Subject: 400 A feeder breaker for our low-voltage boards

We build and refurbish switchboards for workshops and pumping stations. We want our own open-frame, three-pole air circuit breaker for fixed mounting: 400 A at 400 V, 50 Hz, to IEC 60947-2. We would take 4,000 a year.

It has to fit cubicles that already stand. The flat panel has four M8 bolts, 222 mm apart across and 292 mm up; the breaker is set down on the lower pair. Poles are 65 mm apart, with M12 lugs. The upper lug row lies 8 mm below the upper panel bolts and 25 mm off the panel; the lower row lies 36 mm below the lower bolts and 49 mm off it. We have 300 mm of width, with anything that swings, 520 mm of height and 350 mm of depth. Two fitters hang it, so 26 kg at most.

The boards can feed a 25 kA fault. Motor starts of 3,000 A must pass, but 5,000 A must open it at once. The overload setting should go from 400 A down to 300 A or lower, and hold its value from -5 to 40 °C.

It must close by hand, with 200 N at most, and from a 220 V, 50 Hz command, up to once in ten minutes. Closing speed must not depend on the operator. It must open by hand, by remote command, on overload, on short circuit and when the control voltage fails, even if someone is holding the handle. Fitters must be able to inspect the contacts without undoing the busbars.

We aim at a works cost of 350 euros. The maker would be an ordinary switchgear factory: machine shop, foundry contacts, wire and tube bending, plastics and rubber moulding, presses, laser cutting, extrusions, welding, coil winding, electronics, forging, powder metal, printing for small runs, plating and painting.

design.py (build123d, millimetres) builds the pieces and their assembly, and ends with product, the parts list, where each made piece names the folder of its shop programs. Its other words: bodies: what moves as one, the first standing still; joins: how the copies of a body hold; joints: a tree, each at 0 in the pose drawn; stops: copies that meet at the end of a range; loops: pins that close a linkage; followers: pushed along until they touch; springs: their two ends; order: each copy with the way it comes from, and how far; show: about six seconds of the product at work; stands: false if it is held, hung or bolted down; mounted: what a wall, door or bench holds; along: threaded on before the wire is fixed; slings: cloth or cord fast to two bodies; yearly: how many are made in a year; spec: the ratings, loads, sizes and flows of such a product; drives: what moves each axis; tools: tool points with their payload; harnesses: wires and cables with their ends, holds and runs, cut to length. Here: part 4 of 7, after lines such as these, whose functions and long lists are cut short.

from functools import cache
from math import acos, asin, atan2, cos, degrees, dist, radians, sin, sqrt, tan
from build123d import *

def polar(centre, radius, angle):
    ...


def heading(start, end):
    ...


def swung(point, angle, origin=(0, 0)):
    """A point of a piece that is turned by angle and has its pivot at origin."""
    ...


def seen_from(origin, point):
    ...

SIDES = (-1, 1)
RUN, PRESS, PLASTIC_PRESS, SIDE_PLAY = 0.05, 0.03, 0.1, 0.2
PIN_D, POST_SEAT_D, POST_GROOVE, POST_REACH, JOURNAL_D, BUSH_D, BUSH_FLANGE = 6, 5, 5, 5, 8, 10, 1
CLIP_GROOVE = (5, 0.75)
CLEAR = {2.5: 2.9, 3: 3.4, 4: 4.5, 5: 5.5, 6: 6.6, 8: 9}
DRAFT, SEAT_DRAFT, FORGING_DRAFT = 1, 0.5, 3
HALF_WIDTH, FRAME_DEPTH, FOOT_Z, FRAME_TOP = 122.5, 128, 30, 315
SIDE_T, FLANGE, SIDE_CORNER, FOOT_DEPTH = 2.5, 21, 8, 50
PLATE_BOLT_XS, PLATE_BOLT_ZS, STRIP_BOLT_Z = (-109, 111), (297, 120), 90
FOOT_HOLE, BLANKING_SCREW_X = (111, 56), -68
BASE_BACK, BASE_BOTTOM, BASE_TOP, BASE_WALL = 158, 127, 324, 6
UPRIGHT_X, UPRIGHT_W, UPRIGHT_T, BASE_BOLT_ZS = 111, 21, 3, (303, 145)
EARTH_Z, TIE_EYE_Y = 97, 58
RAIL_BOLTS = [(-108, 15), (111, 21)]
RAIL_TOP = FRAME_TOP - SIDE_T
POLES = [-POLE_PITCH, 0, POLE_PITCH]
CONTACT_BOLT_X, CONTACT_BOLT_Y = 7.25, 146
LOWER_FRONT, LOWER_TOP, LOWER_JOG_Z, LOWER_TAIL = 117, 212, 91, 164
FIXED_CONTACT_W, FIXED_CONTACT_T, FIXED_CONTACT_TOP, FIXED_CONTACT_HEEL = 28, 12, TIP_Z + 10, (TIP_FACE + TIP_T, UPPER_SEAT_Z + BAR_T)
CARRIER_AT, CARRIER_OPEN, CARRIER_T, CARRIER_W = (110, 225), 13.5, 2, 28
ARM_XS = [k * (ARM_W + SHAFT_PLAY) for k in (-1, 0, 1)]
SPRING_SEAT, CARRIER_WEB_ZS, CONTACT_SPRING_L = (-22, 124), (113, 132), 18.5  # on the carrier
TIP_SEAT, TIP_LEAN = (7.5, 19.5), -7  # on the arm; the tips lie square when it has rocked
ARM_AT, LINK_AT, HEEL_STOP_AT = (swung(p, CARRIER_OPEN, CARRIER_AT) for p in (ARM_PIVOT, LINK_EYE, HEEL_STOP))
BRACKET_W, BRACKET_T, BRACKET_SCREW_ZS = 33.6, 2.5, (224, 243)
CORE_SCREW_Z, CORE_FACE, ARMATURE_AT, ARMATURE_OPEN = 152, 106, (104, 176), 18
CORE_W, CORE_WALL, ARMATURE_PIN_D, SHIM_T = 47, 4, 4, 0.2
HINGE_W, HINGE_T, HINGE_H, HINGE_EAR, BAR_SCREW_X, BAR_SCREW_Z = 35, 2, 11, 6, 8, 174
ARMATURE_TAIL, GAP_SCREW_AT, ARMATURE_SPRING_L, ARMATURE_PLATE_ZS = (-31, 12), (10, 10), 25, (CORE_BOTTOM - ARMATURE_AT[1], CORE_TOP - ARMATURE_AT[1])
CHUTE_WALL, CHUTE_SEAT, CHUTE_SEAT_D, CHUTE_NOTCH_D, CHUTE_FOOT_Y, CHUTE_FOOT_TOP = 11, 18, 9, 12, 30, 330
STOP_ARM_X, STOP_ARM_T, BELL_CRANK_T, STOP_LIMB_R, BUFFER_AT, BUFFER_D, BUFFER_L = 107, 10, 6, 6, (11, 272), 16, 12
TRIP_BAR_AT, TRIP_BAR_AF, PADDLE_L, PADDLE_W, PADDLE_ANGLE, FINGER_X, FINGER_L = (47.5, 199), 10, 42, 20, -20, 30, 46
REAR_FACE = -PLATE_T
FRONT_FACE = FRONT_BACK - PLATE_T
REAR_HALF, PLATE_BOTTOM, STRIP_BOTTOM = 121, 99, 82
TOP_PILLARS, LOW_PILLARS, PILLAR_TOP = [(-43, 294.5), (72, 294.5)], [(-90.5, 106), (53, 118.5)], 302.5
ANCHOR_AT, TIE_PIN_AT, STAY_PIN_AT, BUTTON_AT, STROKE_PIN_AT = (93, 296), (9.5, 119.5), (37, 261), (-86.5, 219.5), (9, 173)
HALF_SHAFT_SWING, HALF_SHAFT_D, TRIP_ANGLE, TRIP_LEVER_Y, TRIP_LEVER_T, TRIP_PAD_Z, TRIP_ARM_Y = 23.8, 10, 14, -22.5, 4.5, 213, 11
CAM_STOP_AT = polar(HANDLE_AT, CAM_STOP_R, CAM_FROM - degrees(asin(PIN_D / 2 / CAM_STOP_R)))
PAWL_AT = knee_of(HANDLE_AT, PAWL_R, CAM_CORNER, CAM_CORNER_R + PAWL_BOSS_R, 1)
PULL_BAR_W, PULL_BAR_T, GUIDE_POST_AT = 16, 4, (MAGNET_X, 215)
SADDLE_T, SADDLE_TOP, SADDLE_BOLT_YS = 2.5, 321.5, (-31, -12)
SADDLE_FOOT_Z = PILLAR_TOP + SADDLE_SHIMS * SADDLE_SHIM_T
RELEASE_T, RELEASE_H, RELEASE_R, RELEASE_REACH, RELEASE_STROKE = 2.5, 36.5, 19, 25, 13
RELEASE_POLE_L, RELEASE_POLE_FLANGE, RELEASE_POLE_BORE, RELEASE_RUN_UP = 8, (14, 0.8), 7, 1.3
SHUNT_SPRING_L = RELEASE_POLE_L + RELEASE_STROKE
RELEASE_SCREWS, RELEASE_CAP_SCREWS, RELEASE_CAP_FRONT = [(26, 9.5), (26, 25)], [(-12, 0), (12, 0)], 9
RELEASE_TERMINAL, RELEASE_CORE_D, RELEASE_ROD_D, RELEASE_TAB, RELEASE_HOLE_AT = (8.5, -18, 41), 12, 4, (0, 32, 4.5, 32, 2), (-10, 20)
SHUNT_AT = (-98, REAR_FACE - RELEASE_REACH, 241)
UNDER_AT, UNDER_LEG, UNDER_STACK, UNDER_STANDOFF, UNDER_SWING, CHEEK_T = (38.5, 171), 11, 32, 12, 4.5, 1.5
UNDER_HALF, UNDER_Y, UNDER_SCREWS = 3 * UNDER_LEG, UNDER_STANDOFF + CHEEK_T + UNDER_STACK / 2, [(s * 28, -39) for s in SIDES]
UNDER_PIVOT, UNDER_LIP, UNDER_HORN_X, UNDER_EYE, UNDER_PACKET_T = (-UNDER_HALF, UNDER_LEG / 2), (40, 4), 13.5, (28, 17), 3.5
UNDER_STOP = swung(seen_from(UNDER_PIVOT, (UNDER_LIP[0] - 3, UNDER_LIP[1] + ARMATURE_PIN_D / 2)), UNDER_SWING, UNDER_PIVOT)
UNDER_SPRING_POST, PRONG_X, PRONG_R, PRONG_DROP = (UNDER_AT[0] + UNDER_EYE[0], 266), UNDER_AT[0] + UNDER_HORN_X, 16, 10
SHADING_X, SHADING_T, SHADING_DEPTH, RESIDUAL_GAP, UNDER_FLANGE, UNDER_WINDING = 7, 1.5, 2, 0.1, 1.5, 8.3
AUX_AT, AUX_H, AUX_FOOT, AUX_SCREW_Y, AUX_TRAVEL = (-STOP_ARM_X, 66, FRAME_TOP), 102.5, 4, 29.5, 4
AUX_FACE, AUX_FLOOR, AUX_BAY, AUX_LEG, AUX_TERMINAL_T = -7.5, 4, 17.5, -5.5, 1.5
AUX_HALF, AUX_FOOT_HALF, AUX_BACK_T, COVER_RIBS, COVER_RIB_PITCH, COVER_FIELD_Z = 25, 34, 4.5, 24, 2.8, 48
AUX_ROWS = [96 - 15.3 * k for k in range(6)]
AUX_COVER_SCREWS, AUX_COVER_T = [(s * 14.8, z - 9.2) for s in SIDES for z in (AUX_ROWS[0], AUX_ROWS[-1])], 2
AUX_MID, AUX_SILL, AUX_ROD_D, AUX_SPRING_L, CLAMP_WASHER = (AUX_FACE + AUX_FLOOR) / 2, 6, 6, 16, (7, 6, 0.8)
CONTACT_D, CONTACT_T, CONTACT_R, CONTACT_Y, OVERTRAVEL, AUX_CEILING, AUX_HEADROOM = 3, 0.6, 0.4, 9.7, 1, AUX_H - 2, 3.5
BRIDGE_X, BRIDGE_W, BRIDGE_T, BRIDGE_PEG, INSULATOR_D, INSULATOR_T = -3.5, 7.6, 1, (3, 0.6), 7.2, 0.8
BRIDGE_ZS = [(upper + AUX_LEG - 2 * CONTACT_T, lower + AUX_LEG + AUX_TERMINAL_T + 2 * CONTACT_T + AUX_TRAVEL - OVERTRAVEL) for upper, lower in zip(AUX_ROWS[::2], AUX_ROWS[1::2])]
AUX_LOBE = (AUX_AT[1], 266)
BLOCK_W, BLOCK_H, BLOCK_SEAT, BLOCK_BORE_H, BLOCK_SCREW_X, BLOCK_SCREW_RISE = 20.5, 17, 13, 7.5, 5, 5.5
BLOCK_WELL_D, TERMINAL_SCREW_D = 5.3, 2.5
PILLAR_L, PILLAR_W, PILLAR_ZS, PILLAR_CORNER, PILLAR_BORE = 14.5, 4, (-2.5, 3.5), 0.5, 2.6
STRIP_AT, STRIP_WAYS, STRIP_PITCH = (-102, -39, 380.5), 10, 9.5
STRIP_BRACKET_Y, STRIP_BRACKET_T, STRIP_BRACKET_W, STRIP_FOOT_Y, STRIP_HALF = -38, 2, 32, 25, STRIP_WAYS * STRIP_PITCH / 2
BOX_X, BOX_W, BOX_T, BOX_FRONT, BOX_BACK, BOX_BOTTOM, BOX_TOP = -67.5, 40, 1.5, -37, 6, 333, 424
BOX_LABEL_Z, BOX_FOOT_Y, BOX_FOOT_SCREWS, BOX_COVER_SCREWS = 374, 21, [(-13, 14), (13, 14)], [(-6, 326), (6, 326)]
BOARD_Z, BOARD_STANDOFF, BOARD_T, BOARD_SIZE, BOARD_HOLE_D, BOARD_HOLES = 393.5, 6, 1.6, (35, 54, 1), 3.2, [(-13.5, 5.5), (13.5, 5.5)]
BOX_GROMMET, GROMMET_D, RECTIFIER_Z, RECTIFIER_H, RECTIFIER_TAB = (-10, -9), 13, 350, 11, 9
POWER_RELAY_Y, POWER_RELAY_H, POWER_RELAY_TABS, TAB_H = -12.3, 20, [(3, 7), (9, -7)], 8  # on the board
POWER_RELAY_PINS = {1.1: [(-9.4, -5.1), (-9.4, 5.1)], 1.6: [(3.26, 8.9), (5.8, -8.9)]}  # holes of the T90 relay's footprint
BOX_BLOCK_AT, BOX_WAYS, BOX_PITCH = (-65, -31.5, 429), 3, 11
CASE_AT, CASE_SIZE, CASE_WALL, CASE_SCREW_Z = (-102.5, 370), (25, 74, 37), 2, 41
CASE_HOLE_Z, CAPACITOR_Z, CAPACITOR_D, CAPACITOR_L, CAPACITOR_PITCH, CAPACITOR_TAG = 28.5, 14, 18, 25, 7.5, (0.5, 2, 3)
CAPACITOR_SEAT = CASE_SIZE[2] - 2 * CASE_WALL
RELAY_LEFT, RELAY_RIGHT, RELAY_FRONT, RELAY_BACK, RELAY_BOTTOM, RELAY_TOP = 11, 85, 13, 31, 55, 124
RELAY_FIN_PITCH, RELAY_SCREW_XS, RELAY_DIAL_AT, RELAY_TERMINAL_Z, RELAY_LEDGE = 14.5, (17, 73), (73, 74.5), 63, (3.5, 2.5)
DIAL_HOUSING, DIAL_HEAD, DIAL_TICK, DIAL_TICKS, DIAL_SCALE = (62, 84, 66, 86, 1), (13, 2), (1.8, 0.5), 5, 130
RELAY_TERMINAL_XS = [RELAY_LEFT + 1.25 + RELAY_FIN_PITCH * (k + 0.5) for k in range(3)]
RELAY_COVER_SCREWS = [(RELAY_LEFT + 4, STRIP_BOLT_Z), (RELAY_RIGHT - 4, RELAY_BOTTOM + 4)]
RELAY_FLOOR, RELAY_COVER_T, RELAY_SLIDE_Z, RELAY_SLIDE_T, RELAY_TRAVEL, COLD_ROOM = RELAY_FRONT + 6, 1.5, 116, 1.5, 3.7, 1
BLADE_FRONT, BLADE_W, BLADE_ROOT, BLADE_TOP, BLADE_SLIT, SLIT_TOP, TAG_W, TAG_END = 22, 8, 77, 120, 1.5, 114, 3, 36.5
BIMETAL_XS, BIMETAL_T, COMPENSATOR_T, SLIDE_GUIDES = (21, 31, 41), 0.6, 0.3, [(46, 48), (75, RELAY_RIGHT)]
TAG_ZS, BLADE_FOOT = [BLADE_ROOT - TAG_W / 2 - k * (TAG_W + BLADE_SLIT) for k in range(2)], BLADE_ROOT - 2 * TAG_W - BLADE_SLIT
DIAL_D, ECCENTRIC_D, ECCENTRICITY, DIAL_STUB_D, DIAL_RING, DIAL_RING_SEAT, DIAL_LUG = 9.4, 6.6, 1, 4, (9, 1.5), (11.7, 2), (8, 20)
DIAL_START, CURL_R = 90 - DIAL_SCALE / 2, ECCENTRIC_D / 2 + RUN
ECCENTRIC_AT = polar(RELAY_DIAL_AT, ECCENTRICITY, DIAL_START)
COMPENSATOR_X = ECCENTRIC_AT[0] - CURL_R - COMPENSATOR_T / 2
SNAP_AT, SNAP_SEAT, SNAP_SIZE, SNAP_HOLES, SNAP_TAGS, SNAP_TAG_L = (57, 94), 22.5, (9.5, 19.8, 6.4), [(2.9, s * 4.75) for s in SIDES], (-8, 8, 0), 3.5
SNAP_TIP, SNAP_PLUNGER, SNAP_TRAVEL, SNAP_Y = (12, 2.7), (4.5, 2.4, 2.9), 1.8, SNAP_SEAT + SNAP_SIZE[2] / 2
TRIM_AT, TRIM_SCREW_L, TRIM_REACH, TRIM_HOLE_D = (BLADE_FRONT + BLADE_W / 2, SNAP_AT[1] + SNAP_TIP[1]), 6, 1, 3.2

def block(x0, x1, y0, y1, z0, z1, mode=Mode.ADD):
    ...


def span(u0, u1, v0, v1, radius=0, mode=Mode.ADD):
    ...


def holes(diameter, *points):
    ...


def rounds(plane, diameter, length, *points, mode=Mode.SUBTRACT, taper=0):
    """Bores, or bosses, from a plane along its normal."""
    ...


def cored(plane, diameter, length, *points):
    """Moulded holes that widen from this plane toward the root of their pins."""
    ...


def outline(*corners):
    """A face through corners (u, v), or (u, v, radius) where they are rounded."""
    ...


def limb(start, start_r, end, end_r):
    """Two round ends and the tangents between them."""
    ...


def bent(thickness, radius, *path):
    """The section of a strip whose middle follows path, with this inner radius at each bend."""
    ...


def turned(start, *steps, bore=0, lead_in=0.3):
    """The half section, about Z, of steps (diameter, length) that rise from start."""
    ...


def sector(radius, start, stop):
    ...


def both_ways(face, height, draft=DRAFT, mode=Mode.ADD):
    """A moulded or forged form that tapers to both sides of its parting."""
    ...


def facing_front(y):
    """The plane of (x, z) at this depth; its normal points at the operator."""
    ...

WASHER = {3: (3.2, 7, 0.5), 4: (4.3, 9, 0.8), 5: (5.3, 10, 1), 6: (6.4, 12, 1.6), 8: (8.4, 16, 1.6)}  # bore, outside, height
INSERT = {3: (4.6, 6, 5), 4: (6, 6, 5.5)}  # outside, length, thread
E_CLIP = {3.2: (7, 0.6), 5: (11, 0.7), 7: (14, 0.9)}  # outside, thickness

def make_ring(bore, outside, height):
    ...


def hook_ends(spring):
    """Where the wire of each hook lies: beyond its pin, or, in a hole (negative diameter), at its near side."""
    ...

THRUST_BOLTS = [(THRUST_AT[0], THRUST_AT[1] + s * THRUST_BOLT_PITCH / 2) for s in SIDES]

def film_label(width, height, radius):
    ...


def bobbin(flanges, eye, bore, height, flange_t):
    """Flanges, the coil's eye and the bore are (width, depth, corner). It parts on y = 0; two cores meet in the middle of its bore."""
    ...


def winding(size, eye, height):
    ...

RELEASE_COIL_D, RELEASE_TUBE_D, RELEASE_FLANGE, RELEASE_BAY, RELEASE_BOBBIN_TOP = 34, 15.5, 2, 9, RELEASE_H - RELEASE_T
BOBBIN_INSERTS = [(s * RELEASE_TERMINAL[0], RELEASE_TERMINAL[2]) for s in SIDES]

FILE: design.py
def make_release_bobbin():
    """Its upper flange carries two terminal bays in front of the frame; two slides form the winding's room."""
    (x, y, z), (insert, depth, _) = RELEASE_TERMINAL, INSERT[3]
    with BuildPart() as former:
        rounds(Plane.XY.offset(RELEASE_T), 36, RELEASE_BOBBIN_TOP - RELEASE_T, (0, 0), mode=Mode.ADD)
        block(-x - 6, x + 6, y - 2, -8, RELEASE_BOBBIN_TOP - 3, RELEASE_BOBBIN_TOP)
        with BuildPart(mode=Mode.SUBTRACT):
            with BuildSketch(Plane.XZ) as room:
                span(-RELEASE_REACH, RELEASE_REACH, RELEASE_T + RELEASE_FLANGE, RELEASE_BOBBIN_TOP - RELEASE_FLANGE)
            both_ways(room.sketch, RELEASE_REACH, -SEAT_DRAFT)
            rounds(Plane.XY, RELEASE_TUBE_D, RELEASE_H, (0, 0))
        with BuildSketch(Plane.XY.offset(RELEASE_BOBBIN_TOP)):
            for s in SIDES:
                span(s * x - 6, s * x + 6, y - 2, -RELEASE_CAP_FRONT - 0.5)
        extrude(amount=z + 4 - RELEASE_BOBBIN_TOP, taper=SEAT_DRAFT)
        for s in SIDES:
            block(s * x - RELEASE_BAY / 2, s * x + RELEASE_BAY / 2, y - 2, y, z - 5, z + 4, Mode.SUBTRACT)
        cored(Plane.XY.offset(RELEASE_T), RELEASE_CORE_D + 2 * SIDE_PLAY, RELEASE_H, (0, 0))
        rounds(Plane.XY.offset(RELEASE_T), RELEASE_POLE_FLANGE[0] + SIDE_PLAY, RELEASE_POLE_FLANGE[1], (0, 0), taper=DRAFT)
        rounds(Plane.XY.offset(RELEASE_BOBBIN_TOP), 4, -0.6, *RELEASE_CAP_SCREWS, taper=10)  # room for the screws' tips
        rounds(facing_front(y), insert, -depth, *BOBBIN_INSERTS)
    return former.part


def make_release_coil():
    return make_ring(RELEASE_TUBE_D, RELEASE_COIL_D, RELEASE_BOBBIN_TOP - RELEASE_T - 2 * RELEASE_FLANGE)


def make_shunt_pole():
    """It stands on the frame, trapped by its flange, and brings the air gap up into the coil: 19 N at full gap and 70 % of the voltage, against 9 to 16 N at the latch"""
    with BuildPart() as pole:
        revolve(turned(0, RELEASE_POLE_FLANGE, (RELEASE_CORE_D + 0.3, RELEASE_POLE_L - RELEASE_POLE_FLANGE[1]), bore=RELEASE_POLE_BORE), Axis.Z)
    return pole.part


def make_shunt_plunger():
    """It takes a run at the trip lever, and its body lands on the pole at z = 0; a clip on the rod ends the return."""
    groove, width = SHUNT_SPRING_L + RELEASE_T, E_CLIP[3.2][1] + RUN
    rod = SHUNT_AT[2] + groove - TRIP_PAD_Z - RELEASE_RUN_UP
    with BuildPart() as plunger:
        revolve(turned(-rod, (RELEASE_ROD_D, rod - groove - width), (3.2, width), (RELEASE_ROD_D, groove), (RELEASE_CORE_D, 24)), Axis.Z)
    return plunger.part


# ================================================================ undervoltage release, drawn as its live coil holds it
UNDER_BOBBIN_H, UNDER_BORE = UNDER_HALF - SHADING_DEPTH, (2 * UNDER_LEG + 2 * SIDE_PLAY, UNDER_STACK + 2 * SIDE_PLAY, 0.5)
UNDER_COIL_EYE = (*[size + 3.6 for size in UNDER_BORE[:2]], 2)
UNDER_COIL_SIZE = (*[size + 2 * UNDER_WINDING for size in UNDER_COIL_EYE[:2]], UNDER_COIL_EYE[2] + UNDER_WINDING)


def make_undervoltage_core():
    """The E; two slots in its middle pole take the shading ring, and its outer poles stand back so that the armature can't stick."""
    with BuildPart() as core:
        with BuildSketch():
            span(-UNDER_HALF, UNDER_HALF, -UNDER_HALF - UNDER_LEG, -RESIDUAL_GAP)
            span(-UNDER_LEG, UNDER_LEG, -UNDER_HALF, 0)
            for s in SIDES:
                span(s * UNDER_LEG, 2 * s * UNDER_LEG, -UNDER_HALF, 1, mode=Mode.SUBTRACT)
            with Locations((-SHADING_X, 0), (SHADING_X, 0)):
                Rectangle(SHADING_T + 2 * RUN, 2 * SHADING_DEPTH, mode=Mode.SUBTRACT)
            holes(WASHER[5][0], *UNDER_SCREWS)
        extrude(amount=UNDER_STACK / 2, both=True)
    return core.part


def make_shading_ring():
    """Keeps the pull up between the half waves, and holds the bobbin down."""
    with BuildPart() as ring:
        with BuildSketch():
            RectangleRounded(2 * SHADING_X + SHADING_T, UNDER_STACK + 1 + 2 * SHADING_T, 1.5)
            RectangleRounded(2 * SHADING_X - SHADING_T, UNDER_STACK + 1, 0.5, mode=Mode.SUBTRACT)
        extrude(amount=SHADING_T)
    return ring.part


def make_undervoltage_armature():
    """The I, with a lip for its stop. When the coil is dead the spring lifts it, and the horn on its middle sheets holds the trip comb up, so that the hook can't latch."""
    horn, top = UNDER_HORN_X + 0.5, swung((0.4 - PRONG_R, 2 - PRONG_DROP), PADDLE_ANGLE, TRIP_BAR_AT)[1] - 2 - UNDER_AT[1]
    with BuildPart() as armature:
        with BuildSketch():
            add(outline((-UNDER_HALF, 0), (UNDER_LIP[0], 0, 0.5), (*UNDER_LIP, 0.5), (UNDER_HALF, UNDER_LIP[1], 1), (UNDER_HALF, UNDER_LEG), (-UNDER_HALF, UNDER_LEG)))
            with Locations(UNDER_PIVOT):
                Circle(UNDER_LEG / 2)
            holes(ARMATURE_PIN_D + SIDE_PLAY, UNDER_PIVOT)
        extrude(amount=UNDER_STACK / 2 - 0.25, both=True)
        with BuildSketch():
            add(outline((horn - 5, UNDER_LEG), (horn + 5, UNDER_LEG), (horn + 3.5, top, 1), (horn - 3.5, top, 1)))
            add(limb((UNDER_EYE[0] - 1, UNDER_LEG / 2), 5, UNDER_EYE, 5))
            holes(POST_SEAT_D, UNDER_EYE)
        extrude(amount=UNDER_PACKET_T / 2, both=True)
    return armature.part


@cache
def make_undervoltage_cheek():
    """Non-magnetic; a pair clamps the core and carries the armature's pivot and stop."""
    window, foot, (left, low), (right, high) = 2 * UNDER_LEG + 0.5, -UNDER_HALF - UNDER_LEG, UNDER_PIVOT, UNDER_STOP
    with BuildPart() as cheek:
        with BuildSketch():
            add(outline((-UNDER_HALF, foot, 1), (UNDER_HALF, foot, 1), (UNDER_HALF, -4, 3), (right + 5, 5, 3), (right + 5, high + 5, 4), (window, high + 5, 4), (window, -UNDER_HALF - 0.5, 0.5),
                        (-window, -UNDER_HALF - 0.5, 0.5), (-window, low + 5, 4), (left - 5, low + 5, 4), (left - 5, 1, 3), (-UNDER_HALF, -4, 3)))
            holes(ARMATURE_PIN_D + 2 * RUN, UNDER_PIVOT, UNDER_STOP)
            holes(WASHER[5][0], *UNDER_SCREWS)
        extrude(amount=CHEEK_T)
    return cheek.part


def make_undervoltage_bobbin():
    return bobbin((4 * UNDER_LEG - 2 * SIDE_PLAY, UNDER_COIL_SIZE[1] + 1, 4), UNDER_COIL_EYE, UNDER_BORE, UNDER_BOBBIN_H, UNDER_FLANGE)


def make_undervoltage_coil():
    """1060 turns of 0.35 mm wire, taped."""
    return winding(UNDER_COIL_SIZE, UNDER_COIL_EYE, UNDER_BOBBIN_H - 2 * UNDER_FLANGE)


# ================================================================ auxiliary switch, drawn about its slider
AUX_TIE_SLOT = (-11, -9, TIE_EYE_Y - AUX_AT[1] - 2.5, TIE_EYE_Y - AUX_AT[1] + 2.5)


def make_switch_body():
    """Parts on the floor of its contact room, which is open toward the cover."""
    floor, depth = Plane.YZ.offset(AUX_FLOOR), AUX_FACE - AUX_FLOOR
    with BuildPart() as body:
        for half, top, reach, corner in ((AUX_HALF - 1, AUX_H, depth, 3), (AUX_HALF, AUX_H + 2, AUX_BACK_T, 5), (AUX_FOOT_HALF, AUX_FOOT, AUX_BACK_T, 0.5), (AUX_FOOT_HALF, AUX_FOOT, -18, 0.5)):
            extrude(floor * outline((-half, -1), (half, -1), (half, top, corner), (-half, top, corner)), reach, taper=SEAT_DRAFT)
        split(bisect_by=Plane.XY)
        with BuildSketch(floor):  # contact room and terminal bays
            span(-12, 12, AUX_SILL, AUX_CEILING)
            for z in AUX_ROWS:
                for s in SIDES:
                    span(s * AUX_BAY, s * (AUX_HALF + 1), z + AUX_LEG, z + 6.8)
                    span(s * 11, s * AUX_BAY, z + AUX_LEG, z + AUX_LEG + AUX_TERMINAL_T)
                    span(s * 14, s * AUX_BAY, z + AUX_LEG, z + 1.7)
                    span(s * (AUX_BAY + AUX_TERMINAL_T + 0.1), s * 21, z + AUX_LEG, z - 3.1, mode=Mode.SUBTRACT)
        extrude(amount=depth, taper=-SEAT_DRAFT, mode=Mode.SUBTRACT)
        extrude(limb((0, 0), AUX_ROD_D / 2 + 0.15, (-14, 0), AUX_ROD_D / 2 + 0.3), AUX_SILL, mode=Mode.SUBTRACT)
        block(*AUX_TIE_SLOT, 0, AUX_FOOT, Mode.SUBTRACT)
        rounds(Plane.XY, CLEAR[4], AUX_FOOT, (0, -AUX_SCREW_Y), (0, AUX_SCREW_Y))
        rounds(Plane.YZ.offset(AUX_FACE), 1.8, 7, *AUX_COVER_SCREWS)
    return body.part


def make_switch_cover():
    """Clear, with a bevelled rim and a ribbed field over the contacts."""
    with BuildPart() as cover:
        with BuildSketch():
            span(-AUX_HALF, AUX_HALF, AUX_FOOT + 1, AUX_H + 0.5, 3)
        extrude(amount=AUX_COVER_T, taper=DRAFT)
        chamfer(cover.edges().group_by(Axis.Z)[-1], 0.8)
        with BuildSketch(Plane.XY.offset(AUX_COVER_T)):
            with Locations((0, COVER_FIELD_Z)):
                with GridLocations(1, COVER_RIB_PITCH, 1, COVER_RIBS):
                    Rectangle(22, 1.6)
        extrude(amount=0.4, taper=35)
        rounds(Plane.XY, 2.4, AUX_COVER_T, *AUX_COVER_SCREWS)
    return cover.part


@cache
def make_switch_terminal():
    """The screw's pad stands at y = 0; the leg is the fixed contact."""
    half = AUX_TERMINAL_T / 2
    with BuildPart() as terminal:
        extrude(Plane.YZ * bent(AUX_TERMINAL_T, 1.2, (half, 3.6), (half, AUX_LEG + half), (-9.5, AUX_LEG + half)), AUX_FLOOR - AUX_MID - 0.1, both=True)
        rounds(facing_front(0), 3, -AUX_TERMINAL_T, (0, 0))
    return terminal.part


@cache
def make_clamp_washer():
    width, height, thickness = CLAMP_WASHER
    with BuildPart() as washer:
        with BuildSketch():
            RectangleRounded(width, height, 0.6)
            holes(WASHER[3][0], (0, 0))
        extrude(amount=thickness)
    return washer.part


SWITCH_CLIP_Z, SWITCH_BAR = -SIDE_T - AUX_SPRING_L, (AUX_FACE + SIDE_PLAY, AUX_FLOOR - SIDE_PLAY)


def make_switch_slider():
    """Parts on y = 0. Each of its three windows holds two bridges and the spring between them; its foot lands on the body's sill.

    Its head stays clear of the ceiling even if the opening shaft squeezes its buffers flat
    """
    tip, foot, half = AUX_LOBE[1] + STOP_LIMB_R - AUX_AT[2], AUX_SILL + AUX_TRAVEL, AUX_ROD_D / 2
    with BuildPart() as slider:
        revolve(turned(tip, (AUX_ROD_D, SWITCH_CLIP_Z - CLIP_GROOVE[1] - tip), CLIP_GROOVE, (AUX_ROD_D, foot - SWITCH_CLIP_Z + 1), lead_in=0.5), Axis.Z)
        with BuildSketch(Plane.XZ) as bar:
            span(*SWITCH_BAR, foot, AUX_CEILING - AUX_HEADROOM)
        both_ways(bar.sketch, half)
        block(*SWITCH_BAR, -4.5, 4.5, foot, foot + 2)
        for upper, lower in BRIDGE_ZS:
            block(AUX_FACE, BRIDGE_X + BRIDGE_W / 2 + SIDE_PLAY, -half, half, lower, upper + OVERTRAVEL, Mode.SUBTRACT)
    return slider.part


@cache
def make_switch_bridge():
    """Its ears embrace the slider's spine; the contacts sit on z = 0"""
    cheek = AUX_ROD_D / 2 + SIDE_PLAY
    with BuildPart() as bridge:
        with BuildSketch():
            RectangleRounded(BRIDGE_W, 2 * CONTACT_Y + CONTACT_D + 0.6, 1)
            for s in SIDES:
                span(0, BRIDGE_W / 2 + 3, s * cheek, s * (cheek + 2), 0.6)
            holes(BRIDGE_PEG[0], (0, 0))
        extrude(amount=BRIDGE_T)
    return bridge.part


@cache
def make_bridge_insulator():
    """Pressed into a bridge, it seats the spring, so that the spring doesn't join the break and the make circuit"""
    with BuildPart() as insulator:
        rounds(Plane.XY, INSULATOR_D, INSULATOR_T, (0, 0), mode=Mode.ADD, taper=DRAFT)
        rounds(Plane.XY.offset(INSULATOR_T), *BRIDGE_PEG, (0, 0), mode=Mode.ADD, taper=DRAFT)
        rounds(Plane.XY, BRIDGE_PEG[0] + PLASTIC_PRESS, 0.1 - BRIDGE_T, (0, 0), mode=Mode.ADD, taper=SEAT_DRAFT)
    return insulator.part


@cache
def make_contact_button():
    """A silver contact of the auxiliary switch, brazed on z = 0"""
    with BuildPart() as button:
        rounds(Plane.XY, CONTACT_D, CONTACT_T, (0, 0), mode=Mode.ADD)
        fillet(button.edges().sort_by(Axis.Z)[-1], CONTACT_R)
    return button.part


# ================================================================ terminal blocks, control box and thermal relay
def way_places(ways, pitch):
    return [(k - (ways - 1) / 2) * pitch for k in range(ways)]


def fixing_places(ways, pitch):
    return [s * (ways - 2) / 2 * pitch for s in SIDES]


def terminal_channels(ways, pitch):
    """The room of the pillar terminals, narrowest in the middle, where two slides meet."""
    with BuildPart() as channels:
        with BuildSketch(Plane.YZ) as sections:
            with Locations(*[(y, BLOCK_BORE_H + sum(PILLAR_ZS) / 2) for y in way_places(ways, pitch)]):
                RectangleRounded(PILLAR_W + RUN, PILLAR_ZS[1] - PILLAR_ZS[0] + RUN, PILLAR_CORNER)
        both_ways(sections.sketch, BLOCK_W, -SEAT_DRAFT)
    return channels.part


def terminal_block(ways, pitch):
    """Stands on z = 0 with its ways along Y; the wires enter along X. It is cored from below"""
    places, fixings, reach = way_places(ways, pitch), fixing_places(ways, pitch), BLOCK_W / 2 - 1.8
    well, pocket = BLOCK_BORE_H + PILLAR_ZS[1] - 1, (pitch - PILLAR_W) / 2 - 1.5
    with BuildPart() as body:
        with BuildSketch():
            RectangleRounded(BLOCK_W, (ways - 1) * pitch + 9.5, 0.8)
        extrude(amount=BLOCK_H, taper=SEAT_DRAFT)
        add(terminal_channels(ways, pitch), mode=Mode.SUBTRACT)
        cored(Plane.XY.offset(well), BLOCK_WELL_D, BLOCK_H - well, *[(s * BLOCK_SCREW_X, y) for y in places for s in SIDES])
        cored(Plane.XY.offset(BLOCK_SEAT), BLOCK_WELL_D, BLOCK_H - BLOCK_SEAT, *[(0, y) for y in fixings])
        cored(Plane.XY, 2.7, BLOCK_SEAT, *[(0, y) for y in fixings])
        with BuildSketch():
            for y in places:
                span(-reach, reach, y - 2.2, y + 2.2, 1)
        extrude(amount=3, taper=SEAT_DRAFT, mode=Mode.SUBTRACT)
        with BuildSketch():
            for y in way_places(ways - 1, pitch):
                for x0, x1 in ((-reach, -3.5), (3.5, reach)) if y in fixings else ((-reach, reach),):
                    span(x0, x1, y - pocket, y + pocket, 0.8)
        extrude(amount=BLOCK_H - 2, taper=SEAT_DRAFT, mode=Mode.SUBTRACT)
    return body.part


def make_terminal_strip():
    return terminal_block(STRIP_WAYS, STRIP_PITCH)


def make_box_terminal():
    return terminal_block(BOX_WAYS, BOX_PITCH)


@cache
def make_terminal_insert():
    """A pillar terminal for 0.75 to 2.5 mm2, about its bore."""
    with BuildPart() as insert:
        with BuildSketch(Plane.YZ):
            span(-PILLAR_W / 2, PILLAR_W / 2, *PILLAR_ZS, PILLAR_CORNER)
        extrude(amount=PILLAR_L / 2, both=True)
        rounds(Plane.YZ.offset(-PILLAR_L / 2), PILLAR_BORE, PILLAR_L, (0, 0))
        rounds(Plane.XY, TERMINAL_SCREW_D, PILLAR_ZS[1], (-BLOCK_SCREW_X, 0), (BLOCK_SCREW_X, 0))
    return insert.part


def make_strip_bracket():
    """About the terminal strip's middle, standing on z = 0."""
    face, middle = STRIP_BRACKET_Y + STRIP_BRACKET_T / 2, STRIP_AT[2] - FRAME_TOP
    path = [(face, middle + STRIP_HALF + 0.5), (face, STRIP_BRACKET_T / 2), (STRIP_FOOT_Y, STRIP_BRACKET_T / 2)]
    with BuildPart() as bracket:
        extrude(Plane.YZ.offset(-HALF_WIDTH - STRIP_AT[0]) * bent(STRIP_BRACKET_T, 1.5, *path), STRIP_BRACKET_W)
        rounds(Plane.XY, CLEAR[6], STRIP_BRACKET_T, seen_from((STRIP_AT[0], 0), RAIL_BOLTS[0]))
        rounds(facing_front(STRIP_BRACKET_Y), 2.5, -STRIP_BRACKET_T, *[(0, middle + z) for z in fixing_places(STRIP_WAYS, STRIP_PITCH)])
        rounds(facing_front(STRIP_BRACKET_Y), 3, -STRIP_BRACKET_T, *[(CASE_AT[0] - STRIP_AT[0], CASE_AT[1] - FRAME_TOP + s * CASE_SCREW_Z) for s in SIDES])
    return bracket.part


def make_strip_marker():
    with BuildPart() as marker:
        with BuildSketch():
            span(-20, 11, -STRIP_HALF, STRIP_HALF, 1)
            holes(CLEAR[2.5], *[(0, y) for y in fixing_places(STRIP_WAYS, STRIP_PITCH)])
            holes(4, seen_from(STRIP_AT[::2], (CASE_AT[0], CASE_AT[1] + CASE_SCREW_Z)))  # room for a screw's tip
        extrude(amount=STRIP_BRACKET_Y - STRIP_AT[1])
    return marker.part


def make_box_marker():
    with BuildPart() as marker:
        with BuildSketch():
            span(-19, 18, -12.5, 11, 1)
            holes(CLEAR[2.5], *[(x, 0) for x in fixing_places(BOX_WAYS, BOX_PITCH)])
        extrude(amount=BOX_BLOCK_AT[2] - BOX_TOP)
    return marker.part


def make_capacitor_case():
    """A cup that lies with its mouth, z = 0, on the back of the strip's bracket. The capacitors' tags stand in its mouth, and are soldered before it is screwed on."""
    width, height, depth = CASE_SIZE
    with BuildPart() as case:
        with BuildSketch():
            RectangleRounded(width, height, 6)
        extrude(amount=depth, taper=SEAT_DRAFT)
        fillet(case.edges().group_by(Axis.Z)[-1], 1.5)
        with BuildSketch():
            RectangleRounded(9, 2 * CASE_SCREW_Z + 8, 2.5)
            holes(CLEAR[3], (0, -CASE_SCREW_Z), (0, CASE_SCREW_Z))
        extrude(amount=CASE_WALL)
        with BuildSketch():
            RectangleRounded(width - 2 * CASE_WALL, height - 2 * CASE_WALL, 6 - CASE_WALL)
        extrude(amount=depth - CASE_WALL, taper=SEAT_DRAFT, mode=Mode.SUBTRACT)
        fillet(case.faces().filter_by(Plane.XY).sort_by(Axis.Z)[-2].edges(), 0.6)
        with BuildSketch(Plane.XY.offset(CAPACITOR_SEAT)):  # curved ribs on which the capacitors are glued, clear of their vents
            with Locations((0, -CAPACITOR_Z), (0, CAPACITOR_Z)):
                Circle(CAPACITOR_D / 2 - 0.8)
                Circle(CAPACITOR_D / 2 - 2.2, mode=Mode.SUBTRACT)
            Rectangle(CAPACITOR_PITCH + 3, height, mode=Mode.SUBTRACT)
        extrude(amount=depth - CAPACITOR_SEAT - 1, taper=-SEAT_DRAFT)
        rounds(Plane.XY, 8, depth, (0, -CASE_HOLE_Z))
    return case.part


@cache
def make_capacitor():
    with BuildPart() as capacitor:
        revolve(turned(0, (CAPACITOR_D, CAPACITOR_L), lead_in=0.8), Axis.Z)
        with GridLocations(CAPACITOR_PITCH, 1, 2, 1):
            Box(*CAPACITOR_TAG, align=(Align.CENTER, Align.CENTER, Align.MAX))
    return capacitor.part


BOX_WALLS, BOX_ROOF, COVER_SIDE, COVER_H = (BOX_FRONT + BOX_T / 2, BOX_BACK - BOX_T / 2), BOX_TOP - RAIL_TOP - BOX_T / 2, (BOX_W - BOX_T) / 2, BOX_TOP - BOX_T - BOX_BOTTOM
BOX_PATH = [(BOX_WALLS[0], BOX_BOTTOM - RAIL_TOP), (BOX_WALLS[0], BOX_ROOF), (BOX_WALLS[1], BOX_ROOF), (BOX_WALLS[1], BOX_T / 2), (BOX_FOOT_Y, BOX_T / 2)]
COVER_PATH = [(-COVER_SIDE, COVER_H), (-COVER_SIDE, BOX_T / 2), (COVER_SIDE, BOX_T / 2), (COVER_SIDE, COVER_H)]


def make_control_box():
    """Front, top, back and foot in one strip; the foot stands on z = 0."""
    top = BOX_TOP - RAIL_TOP
    with BuildPart() as box:
        extrude(Plane.YZ * bent(BOX_T, BOX_T, *BOX_PATH), BOX_W / 2, both=True)
        rounds(Plane.XY, CLEAR[4], BOX_T, *BOX_FOOT_SCREWS)
        rounds(facing_front(BOX_BACK), CLEAR[3], BOX_T, *[(x, z - RAIL_TOP) for x, z in BOX_COVER_SCREWS])
        rounds(Plane.XY.offset(top), GROMMET_D, -BOX_T, BOX_GROMMET)
        rounds(Plane.XY.offset(top), 2.5, -BOX_T, *[(BOX_BLOCK_AT[0] - BOX_X + x, BOX_BLOCK_AT[1]) for x in fixing_places(BOX_WAYS, BOX_PITCH)])
        rounds(facing_front(BOX_BACK), CLEAR[3], BOX_T, *[(x, BOARD_Z + z - RAIL_TOP) for x, z in BOARD_HOLES])
        rounds(facing_front(BOX_BACK), CLEAR[4], BOX_T, (0, RECTIFIER_Z - RAIL_TOP))
    return box.part


def make_box_cover():
    """Sides and floor, with a tab that is screwed to the box's back."""
    half, wall = BOX_T / 2, BOX_BACK - BOX_T
    with BuildPart() as cover:
        extrude(facing_front(wall - 0.3) * bent(BOX_T, BOX_T, *COVER_PATH), wall - BOX_FRONT - BOX_T - 0.6)
        fillet(cover.edges().filter_by(Axis.X).group_by(Axis.Z)[-1], 2)
        block(-12.5, 12.5, wall - 5, wall, 0, BOX_T, Mode.SUBTRACT)
        extrude(Plane.YZ * bent(BOX_T, BOX_T, (wall - 6, half), (wall - half, half), (wall - half, -12)), 11, both=True)
        rounds(facing_front(wall), 3, BOX_T, *[(x, z - BOX_BOTTOM) for x, z in BOX_COVER_SCREWS])
    return cover.part


def make_grommet():
    with BuildPart() as grommet:
        revolve(turned(-BOX_T - 1.5, (16, 1.5), (GROMMET_D, BOX_T), (16, 1.5), bore=10, lead_in=0.6), Axis.Z)
    return grommet.part


def make_box_label():
    return film_label(38, 79, 0.5)


BOARD_PADS = ("BUTTON", "STORE_PLUS", "STORE_MINUS", "CLOSE_N")


def make_control_board():
    """The timer of the closing magnet"""
    with BuildPart() as board:
        with BuildSketch():
            RectangleRounded(*BOARD_SIZE)
            holes(BOARD_HOLE_D, *BOARD_HOLES)
            for hole, pins in POWER_RELAY_PINS.items():
                holes(hole, *[(x, POWER_RELAY_Y + y) for x, y in pins])
        extrude(amount=BOARD_T)
    return board.part


def tabbed_unit(width, length, height, places):
    """A potted or sealed body with flat tabs 6.3 x 0.8."""
    with BuildPart() as unit:
        with BuildSketch():
            RectangleRounded(width, length, 1.5)
        extrude(amount=height)
        with BuildSketch(Plane.XY.offset(height)):
            with Locations(*places):
                Rectangle(0.8, 6.3)
        extrude(amount=TAB_H)
    return unit.part


def make_power_relay():
    with BuildPart() as relay:
        add(tabbed_unit(32, 27.4, POWER_RELAY_H, POWER_RELAY_TABS))
        for hole, pins in POWER_RELAY_PINS.items():
            rounds(Plane.XY, hole - 0.2, -3, *pins, mode=Mode.ADD)
    return relay.part


def make_rectifier():
    with BuildPart() as rectifier:
        add(tabbed_unit(28.6, 28.6, RECTIFIER_H, [(u * RECTIFIER_TAB, v * RECTIFIER_TAB) for u in SIDES for v in SIDES]))
        rounds(Plane.XY, 5.2, RECTIFIER_H, (0, 0))
    return rectifier.part


SNAP_SCREWS = [swung(p, 0, SNAP_AT) for p in SNAP_HOLES]
RELAY_INSERTS = [*[((x, RELAY_TERMINAL_Z), RELAY_FRONT) for x in RELAY_TERMINAL_XS], *[((x, STRIP_BOLT_Z), 0) for x in RELAY_SCREW_XS]]


def make_relay_case():
    """The thermal relay, open at the back, with four fins between its front terminals, a ledge at its left and a housing for the dial; its bosses bear on y = 0."""
    head_d, head_t = DIAL_HEAD
    with BuildPart() as case:
        with BuildSketch(facing_front(RELAY_BACK)):
            span(RELAY_LEFT, RELAY_RIGHT, RELAY_BOTTOM, RELAY_TOP, 0.5)
        extrude(amount=RELAY_BACK - RELAY_FRONT, taper=SEAT_DRAFT)
        with BuildSketch(facing_front(RELAY_BACK)):
            span(RELAY_LEFT - RELAY_LEDGE[0], RELAY_LEFT + 1.5, RELAY_BOTTOM, RELAY_BOTTOM + RELAY_LEDGE[1], 0.5)
        extrude(amount=RELAY_BACK - RELAY_FLOOR, taper=SEAT_DRAFT)
        with BuildSketch(facing_front(RELAY_FRONT)):
            for k in range(4):
                span(RELAY_LEFT + k * RELAY_FIN_PITCH + 0.3, RELAY_LEFT + k * RELAY_FIN_PITCH + 2.6, RELAY_BOTTOM + 0.4, STRIP_BOTTOM - 1)
            with Locations(*[(x, STRIP_BOLT_Z) for x in RELAY_SCREW_XS]):
                Circle(5)
        extrude(amount=RELAY_FRONT, taper=DRAFT)
        fillet(case.edges().filter_by(Axis.X).group_by(Axis.Y)[0].group_by(Axis.Z)[0], 2)
        with BuildSketch(facing_front(RELAY_FRONT)):
            span(*DIAL_HOUSING)
        extrude(amount=RELAY_FRONT, taper=DRAFT)
        with BuildSketch(facing_front(RELAY_FLOOR)):
            span(RELAY_LEFT + 2, RELAY_RIGHT - 2, RELAY_BOTTOM + 2, RELAY_TOP - 2)
            with Locations(*RELAY_COVER_SCREWS):
                Rectangle(6, 6, mode=Mode.SUBTRACT)
            for (x0, x1), foot in zip(SLIDE_GUIDES, (BLADE_FOOT, RELAY_SLIDE_Z - 2)):  # the left one also keeps the bimetals' heat from the compensator
                span(x0, x1, foot, RELAY_SLIDE_Z, mode=Mode.SUBTRACT)
                span(x0, x1, RELAY_SLIDE_Z + RELAY_SLIDE_T + SIDE_PLAY, RELAY_TOP, mode=Mode.SUBTRACT)
            span(RELAY_LEFT, SLIDE_GUIDES[0][1], BLADE_FOOT - 2, BLADE_FOOT, mode=Mode.SUBTRACT)
            for x in BIMETAL_XS:
                span(x - 2.5, x + 2.5, BLADE_FOOT, BLADE_ROOT, mode=Mode.SUBTRACT)
        extrude(amount=RELAY_FLOOR - RELAY_BACK, taper=-SEAT_DRAFT, mode=Mode.SUBTRACT)
        with BuildSketch(facing_front(BLADE_FRONT)):  # the slots in which the bimetals are cemented
            for x in BIMETAL_XS:
                span(x - BIMETAL_T / 2 - RUN, x + BIMETAL_T / 2 + RUN, BLADE_FOOT, BLADE_ROOT + 1)
        extrude(amount=BLADE_FRONT - RELAY_BACK, taper=-SEAT_DRAFT, mode=Mode.SUBTRACT)
        extrude(Plane.YZ.offset(RELAY_RIGHT) * limb(TRIM_AT, 1.2, (RELAY_BACK, TRIM_AT[1]), 1.3), -3, mode=Mode.SUBTRACT)  # lets a key reach the trim screw
        rounds(facing_front(RELAY_FLOOR), 5.5, RELAY_FLOOR - SNAP_SEAT, *SNAP_SCREWS, mode=Mode.ADD, taper=DRAFT)
        rounds(facing_front(SNAP_SEAT), 1.85, 7.2, *SNAP_SCREWS, taper=DRAFT)
        for point, y in RELAY_INSERTS:
            rounds(facing_front(y), INSERT[4][0], -INSERT[4][1], point)
        with BuildSketch(facing_front(0)):  # the dial's recess, whose ends stop its lug
            with Locations(RELAY_DIAL_AT):
                Circle(head_d / 2 + SIDE_PLAY)
                add(sector(DIAL_LUG[0] + SIDE_PLAY, DIAL_START - DIAL_LUG[1] / 2, DIAL_START + DIAL_SCALE + DIAL_LUG[1] / 2))
        extrude(amount=-head_t, mode=Mode.SUBTRACT)
        rounds(facing_front(head_t), DIAL_RING_SEAT[0], -DIAL_RING_SEAT[1], RELAY_DIAL_AT, taper=SEAT_DRAFT)
        with BuildSketch(facing_front(0)):  # the dial's index
            with Locations(polar(RELAY_DIAL_AT, head_d / 2 + 2, DIAL_SCALE / 2 - 90)):
                Rectangle(*DIAL_TICK, rotation=DIAL_SCALE / 2 - 90)
        extrude(amount=-0.3, mode=Mode.SUBTRACT)
        rounds(facing_front(head_t), DIAL_D, head_t - RELAY_FLOOR, RELAY_DIAL_AT, taper=SEAT_DRAFT)
        cored(facing_front(RELAY_BACK - 10), 2.3, -10, *RELAY_COVER_SCREWS)
    return case.part


def make_relay_cover():
    with BuildPart() as cover:
        with BuildSketch():
            span(RELAY_LEFT, RELAY_RIGHT, RELAY_BOTTOM, RELAY_TOP, 1)
            holes(3.2, *RELAY_COVER_SCREWS)
            holes(DIAL_STUB_D + SIDE_PLAY, RELAY_DIAL_AT)
            for x in BIMETAL_XS:
                span(x - 1.75, x + 1.75, BLADE_FOOT - 1, BLADE_ROOT + 1, 1, Mode.SUBTRACT)
        extrude(amount=RELAY_COVER_T)
    return cover.part


@cache
def make_bimetal():
    """A flat U that its transformer's 5 A heat directly; at 1.2 times that current it bends 2.85 mm to the left at the slide. Its tags reach through the cover"""
    rear, near, far = BLADE_FRONT + BLADE_W, *[BLADE_FRONT + (BLADE_W + s * BLADE_SLIT) / 2 for s in SIDES]
    tags = [[(root, z - TAG_W / 2, 0.5), (TAG_END, z - TAG_W / 2, 0.5), (TAG_END, z + TAG_W / 2, 0.5), (leg, z + TAG_W / 2, 0.5)] for z, root, leg in zip(TAG_ZS, (far, BLADE_FRONT), (rear, near))]
    with BuildPart() as blade:
        extrude(outline((BLADE_FRONT, BLADE_TOP, 1), *tags[1], (near, SLIT_TOP, 0.6), (far, SLIT_TOP, 0.6), *tags[0], (rear, BLADE_TOP, 1)), BIMETAL_T)
    return blade.part


def make_compensator():
    """An unheated bimetal lever, curled round the dial's eccentric. The slide leads its top, the trim screw in its middle works the snap switch, and it bows with the air's temperature as the others do"""
    with BuildPart() as lever:
        with BuildSketch():
            add(sector(CURL_R + COMPENSATOR_T, -180, 90))
            holes(2 * CURL_R, (0, 0))
            span(-CURL_R - COMPENSATOR_T, -CURL_R, 0, BLADE_TOP - ECCENTRIC_AT[1])
        extrude(amount=BLADE_W)
        rounds(Plane.YZ.offset(-CURL_R), TRIM_HOLE_D, -COMPENSATOR_T, (TRIM_AT[1] - ECCENTRIC_AT[1], BLADE_W / 2))
    return lever.part

def make_relay_slide():
    """A comb: whichever bimetal bends most pushes it to the left, and it takes the compensator along."""
    slots = [*[(x - BIMETAL_T / 2, x + BIMETAL_T / 2 + RELAY_TRAVEL + SIDE_PLAY) for x in BIMETAL_XS], (COMPENSATOR_X - COMPENSATOR_T, COMPENSATOR_X + COMPENSATOR_T)]
    with BuildPart() as comb:
        with BuildSketch():
            span(RELAY_LEFT + 2 + RELAY_TRAVEL, RELAY_RIGHT - 2 - COLD_ROOM, RELAY_FLOOR + SIDE_PLAY, RELAY_BACK - SIDE_PLAY)
            for x0, x1 in slots:
                span(x0, x1, BLADE_FRONT - 0.4, RELAY_BACK, mode=Mode.SUBTRACT)
        extrude(amount=RELAY_SLIDE_T)
    return comb.part


def make_snap_switch():
    (height, length, width), (plunger_l, plunger_w, plunger_t), middle = SNAP_SIZE, SNAP_PLUNGER, SNAP_TIP[1]
    with BuildPart() as body:
        with BuildSketch():
            span(0, height, -length / 2, length / 2, 0.5)
            holes(2.35, *SNAP_HOLES)
        extrude(amount=width / 2, both=True)
        block(SNAP_TIP[0] - plunger_l - SNAP_TRAVEL, height, middle - plunger_w / 2 - RUN, middle + plunger_w / 2 + RUN, -plunger_t / 2 - RUN, plunger_t / 2 + RUN, Mode.SUBTRACT)
        for z in SNAP_TAGS:
            block(-SNAP_TAG_L, 0, z - 0.25, z + 0.25, -1, 1)
    return body.part


def make_snap_plunger():
    (tip, middle), (length, width, thickness) = SNAP_TIP, SNAP_PLUNGER
    with BuildPart() as plunger:
        with BuildSketch():
            span(tip - length, tip - width / 2, middle - width / 2, middle + width / 2)
            with Locations((tip - width / 2, middle)):
                Circle(width / 2)
        extrude(amount=thickness / 2, both=True)
    return plunger.part


DIAL_GROOVE = [DIAL_HEAD[1] - RELAY_BACK - RELAY_COVER_T - SIDE_PLAY - width for width in (0, E_CLIP[3.2][1] + SIDE_PLAY)]


def make_relay_dial():
    """Set to 400 A, where the switch snaps at 2.85 mm of a bimetal's bend: 2.1 mm of travel, and the give of blade and compensator. At its other stop the eccentric leaves 1.2 mm, for 0.64 of that current.

    Each relay is trimmed to snap at 480 A with its cover on. An O-ring centres and holds the dial, and a clip behind the cover keeps it in.
    """
    (head_d, head_t), journal, (lug_r, lug) = DIAL_HEAD, BLADE_FRONT - DIAL_HEAD[1] - SIDE_PLAY, DIAL_LUG
    with BuildPart() as dial:
        with BuildSketch():
            Circle(head_d / 2)
            add(sector(lug_r, DIAL_START - lug / 2, DIAL_START + lug / 2))
        extrude(amount=head_t, taper=DRAFT)
        rounds(Plane.XY, DIAL_D - SIDE_PLAY, -journal, (0, 0), mode=Mode.ADD, taper=SEAT_DRAFT)
        rounds(Plane.XY.offset(-journal), ECCENTRIC_D, BLADE_FRONT - RELAY_BACK, seen_from(RELAY_DIAL_AT, ECCENTRIC_AT), mode=Mode.ADD, taper=0.6)
        revolve(turned(DIAL_GROOVE[1] - 1.5, (DIAL_STUB_D, 1.5), (3.2, DIAL_GROOVE[0] - DIAL_GROOVE[1]), (DIAL_STUB_D, 3)), Axis.Z)
        block(-0.5, 0.5, -3, 3, head_t - 1, head_t, Mode.SUBTRACT)
        with BuildSketch(Plane.XY.offset(head_t)):
            with PolarLocations(head_d / 2 - 1.7, DIAL_TICKS, -90 - DIAL_SCALE / 2, DIAL_SCALE, endpoint=True):
                Rectangle(*DIAL_TICK)
        extrude(amount=-0.3, mode=Mode.SUBTRACT)
    return dial.part


def make_o_ring(bore, cord):
    with BuildPart() as ring:
        Torus((bore + cord) / 2, cord / 2)
    return ring.part


# ================================================================ places
def up(x, y, z, turn=0):
    return Pos(x, y, z) * Rot(0, 0, turn)


def down(x, y, z):
    return Pos(x, y, z) * Rot(180, 0, 0)


def front(point, y, turn=0):
    """At (x, z), with the piece's z toward the operator."""
    return Pos(point[0], y, point[1]) * Rot(90, 0, 0) * Rot(0, 0, turn)


def back(point, y):
    return Pos(point[0], y, point[1]) * Rot(-90, 0, 0)


def right(point, x, turn=0):
    """At (y, z), with the piece's z to the right."""
    return Pos(x, *point) * Plane.YZ.location * Rot(0, 0, turn)


def left(point, x):
    return Pos(x, *point) * Rot(0, -90, 0)


def tilted(point, x, angle):
    """A piece of a pole, turned about its pin at (y, z)."""
    return Pos(x, *point) * Rot(angle, 0, 0)


def raised(places, height):
    return [place * Pos(0, 0, height) for place in places]


def hooked(view, spring, depth, turn=0):
    start, end = hook_ends(spring)
    return view(start, depth, heading(start, end) - 90) * Rot(-90, 0, 0) * Rot(0, 0, turn)


def at(places, piece):
    return [place * piece for place in places]


ARMS = [tilted(ARM_AT, pole + x, CARRIER_OPEN) for pole in POLES for x in ARM_XS]
TIPS = [arm * tilted(TIP_SEAT, 0, TIP_LEAN - 90) for arm in ARMS]
CARRIERS = [tilted(CARRIER_AT, x, CARRIER_OPEN) for x in POLES]
CONTACT_SPRINGS = [carrier * back((x, SPRING_SEAT[1]), SPRING_SEAT[0]) for carrier in CARRIERS for x in ARM_XS]
ARMATURES = [tilted(ARMATURE_AT, x, -ARMATURE_OPEN) for x in POLES]
ON_POLES = [Pos(x, 0, 0) for x in POLES]
SHUNT, UNDERVOLTAGE, UNDER_BOBBIN = up(*SHUNT_AT), front(UNDER_AT, UNDER_Y), up(UNDER_AT[0], UNDER_Y, UNDER_AT[1] - UNDER_HALF)
UNDER_BACK = UNDER_Y + UNDER_STACK / 2 + CHEEK_T
COIL_TERMINALS = [SHUNT * front(p, RELEASE_TERMINAL[1]) for p in BOBBIN_INSERTS]
BLOCKS = [(front(STRIP_AT[::2], STRIP_AT[1]), STRIP_WAYS, STRIP_PITCH), (up(*BOX_BLOCK_AT, 90), BOX_WAYS, BOX_PITCH)]
INSERTS = [place * Pos(0, y, BLOCK_BORE_H) for place, ways, pitch in BLOCKS for y in way_places(ways, pitch)]
SWITCH = Pos(*AUX_AT)
SWITCH_TERMINALS = [SWITCH * up(AUX_MID, s * AUX_BAY, z, 90 - 90 * s) for s in SIDES for z in AUX_ROWS]
CLAMP_SEATS = [terminal * back((0, 0), AUX_TERMINAL_T) for terminal in SWITCH_TERMINALS]
BRIDGES = [SWITCH * way(BRIDGE_X, 0, z) for pair in BRIDGE_ZS for way, z in zip((down, up), pair)]
BRIDGE_SPRINGS = raised(BRIDGES[1::2], BRIDGE_T + INSULATOR_T)
TERMINAL_CONTACTS = [SWITCH * way(BRIDGE_X, s * CONTACT_Y, z + AUX_LEG + rise) for s in SIDES for z, (way, rise) in zip(AUX_ROWS, 3 * [(down, 0), (up, AUX_TERMINAL_T)])]
BRIDGE_CONTACTS = [SWITCH * way(BRIDGE_X, s * CONTACT_Y, z) for s in SIDES for pair in BRIDGE_ZS for way, z in zip((up, down), pair)]
BOARD = front((BOX_X, BOARD_Z), BOX_BACK - BOX_T - BOARD_STANDOFF)
POWER_RELAY, RECTIFIER = BOARD * Pos(0, POWER_RELAY_Y, BOARD_T), front((BOX_X, RECTIFIER_Z), BOX_BACK - BOX_T)
GAP_SCREW_TIP = (LOWER_FRONT - ARMATURE_AT[0] - (GAP_SCREW_AT[1] + 1.55) * sin(radians(ARMATURE_OPEN))) / cos(radians(ARMATURE_OPEN))

# Seats of the fasteners
PLATE_SEATS = [front((x, z), REAR_FACE) for z in (*PLATE_BOLT_ZS, STRIP_BOLT_Z) for x in PLATE_BOLT_XS]
RAIL_SEATS = [up(*RAIL_BOLTS[0], FRAME_TOP + STRIP_BRACKET_T), up(*RAIL_BOLTS[1], FRAME_TOP)]
RELEASE_SEATS = [SHUNT * front(p, RELEASE_REACH - RELEASE_T) for p in RELEASE_SCREWS]
UNDER_SEATS = [back(swung(p, 0, UNDER_AT), UNDER_BACK) for p in UNDER_SCREWS]
THRUST_SEATS = [back(p, 0) for p in THRUST_BOLTS]
STUD_SEATS = [back(p, 0) for p in (CAM_STOP_AT, PAWL_AT, GUIDE_POST_AT, ANCHOR_AT, TIE_PIN_AT)]
BAR_SCREWS = [(x + s * BAR_SCREW_X, BAR_SCREW_Z) for x in POLES for s in SIDES]
BRACKET_NUT_SEATS = [back(p, FRAME_DEPTH + BASE_WALL) for p in (*[(x, z) for x in POLES for z in BRACKET_SCREW_ZS], *BAR_SCREWS)]
CHUTE_FOOT_SEATS = [up(x, CHUTE_FOOT_Y, CHUTE_FOOT_TOP) for x in POLES]
SADDLE_SEATS = [up(x, y, SADDLE_FOOT_Z + SADDLE_T) for x, _ in TOP_PILLARS for y in SADDLE_BOLT_YS]
FRAME_SEATS = [*PLATE_SEATS, front(FOOT_HOLE, 0), *RAIL_SEATS]
BASE_SEATS = [back((s * UPRIGHT_X, z), BASE_BACK + UPRIGHT_T + cleat) for z, cleat in zip(BASE_BOLT_ZS, (SIDE_T, 0)) for s in SIDES]
FRAME_NUTS = [place for s, x in zip(SIDES, PLATE_BOLT_XS) for place in (*[back((x, z), SIDE_T) for z in (*PLATE_BOLT_ZS, STRIP_BOLT_Z)],
                                                                        *[front((s * UPRIGHT_X, z), FRAME_DEPTH - SIDE_T) for z in BASE_BOLT_ZS])] + [back(FOOT_HOLE, SIDE_T)]
PILLAR_SEATS = [view(p, y) for view, y in ((back, 0), (front, FRONT_FACE)) for p in TOP_PILLARS + LOW_PILLARS]
CONTACT_SEATS = [up(x + s * CONTACT_BOLT_X, CONTACT_BOLT_Y, FIXED_CONTACT_HEEL[1] + FIXED_CONTACT_T) for x in POLES for s in SIDES]
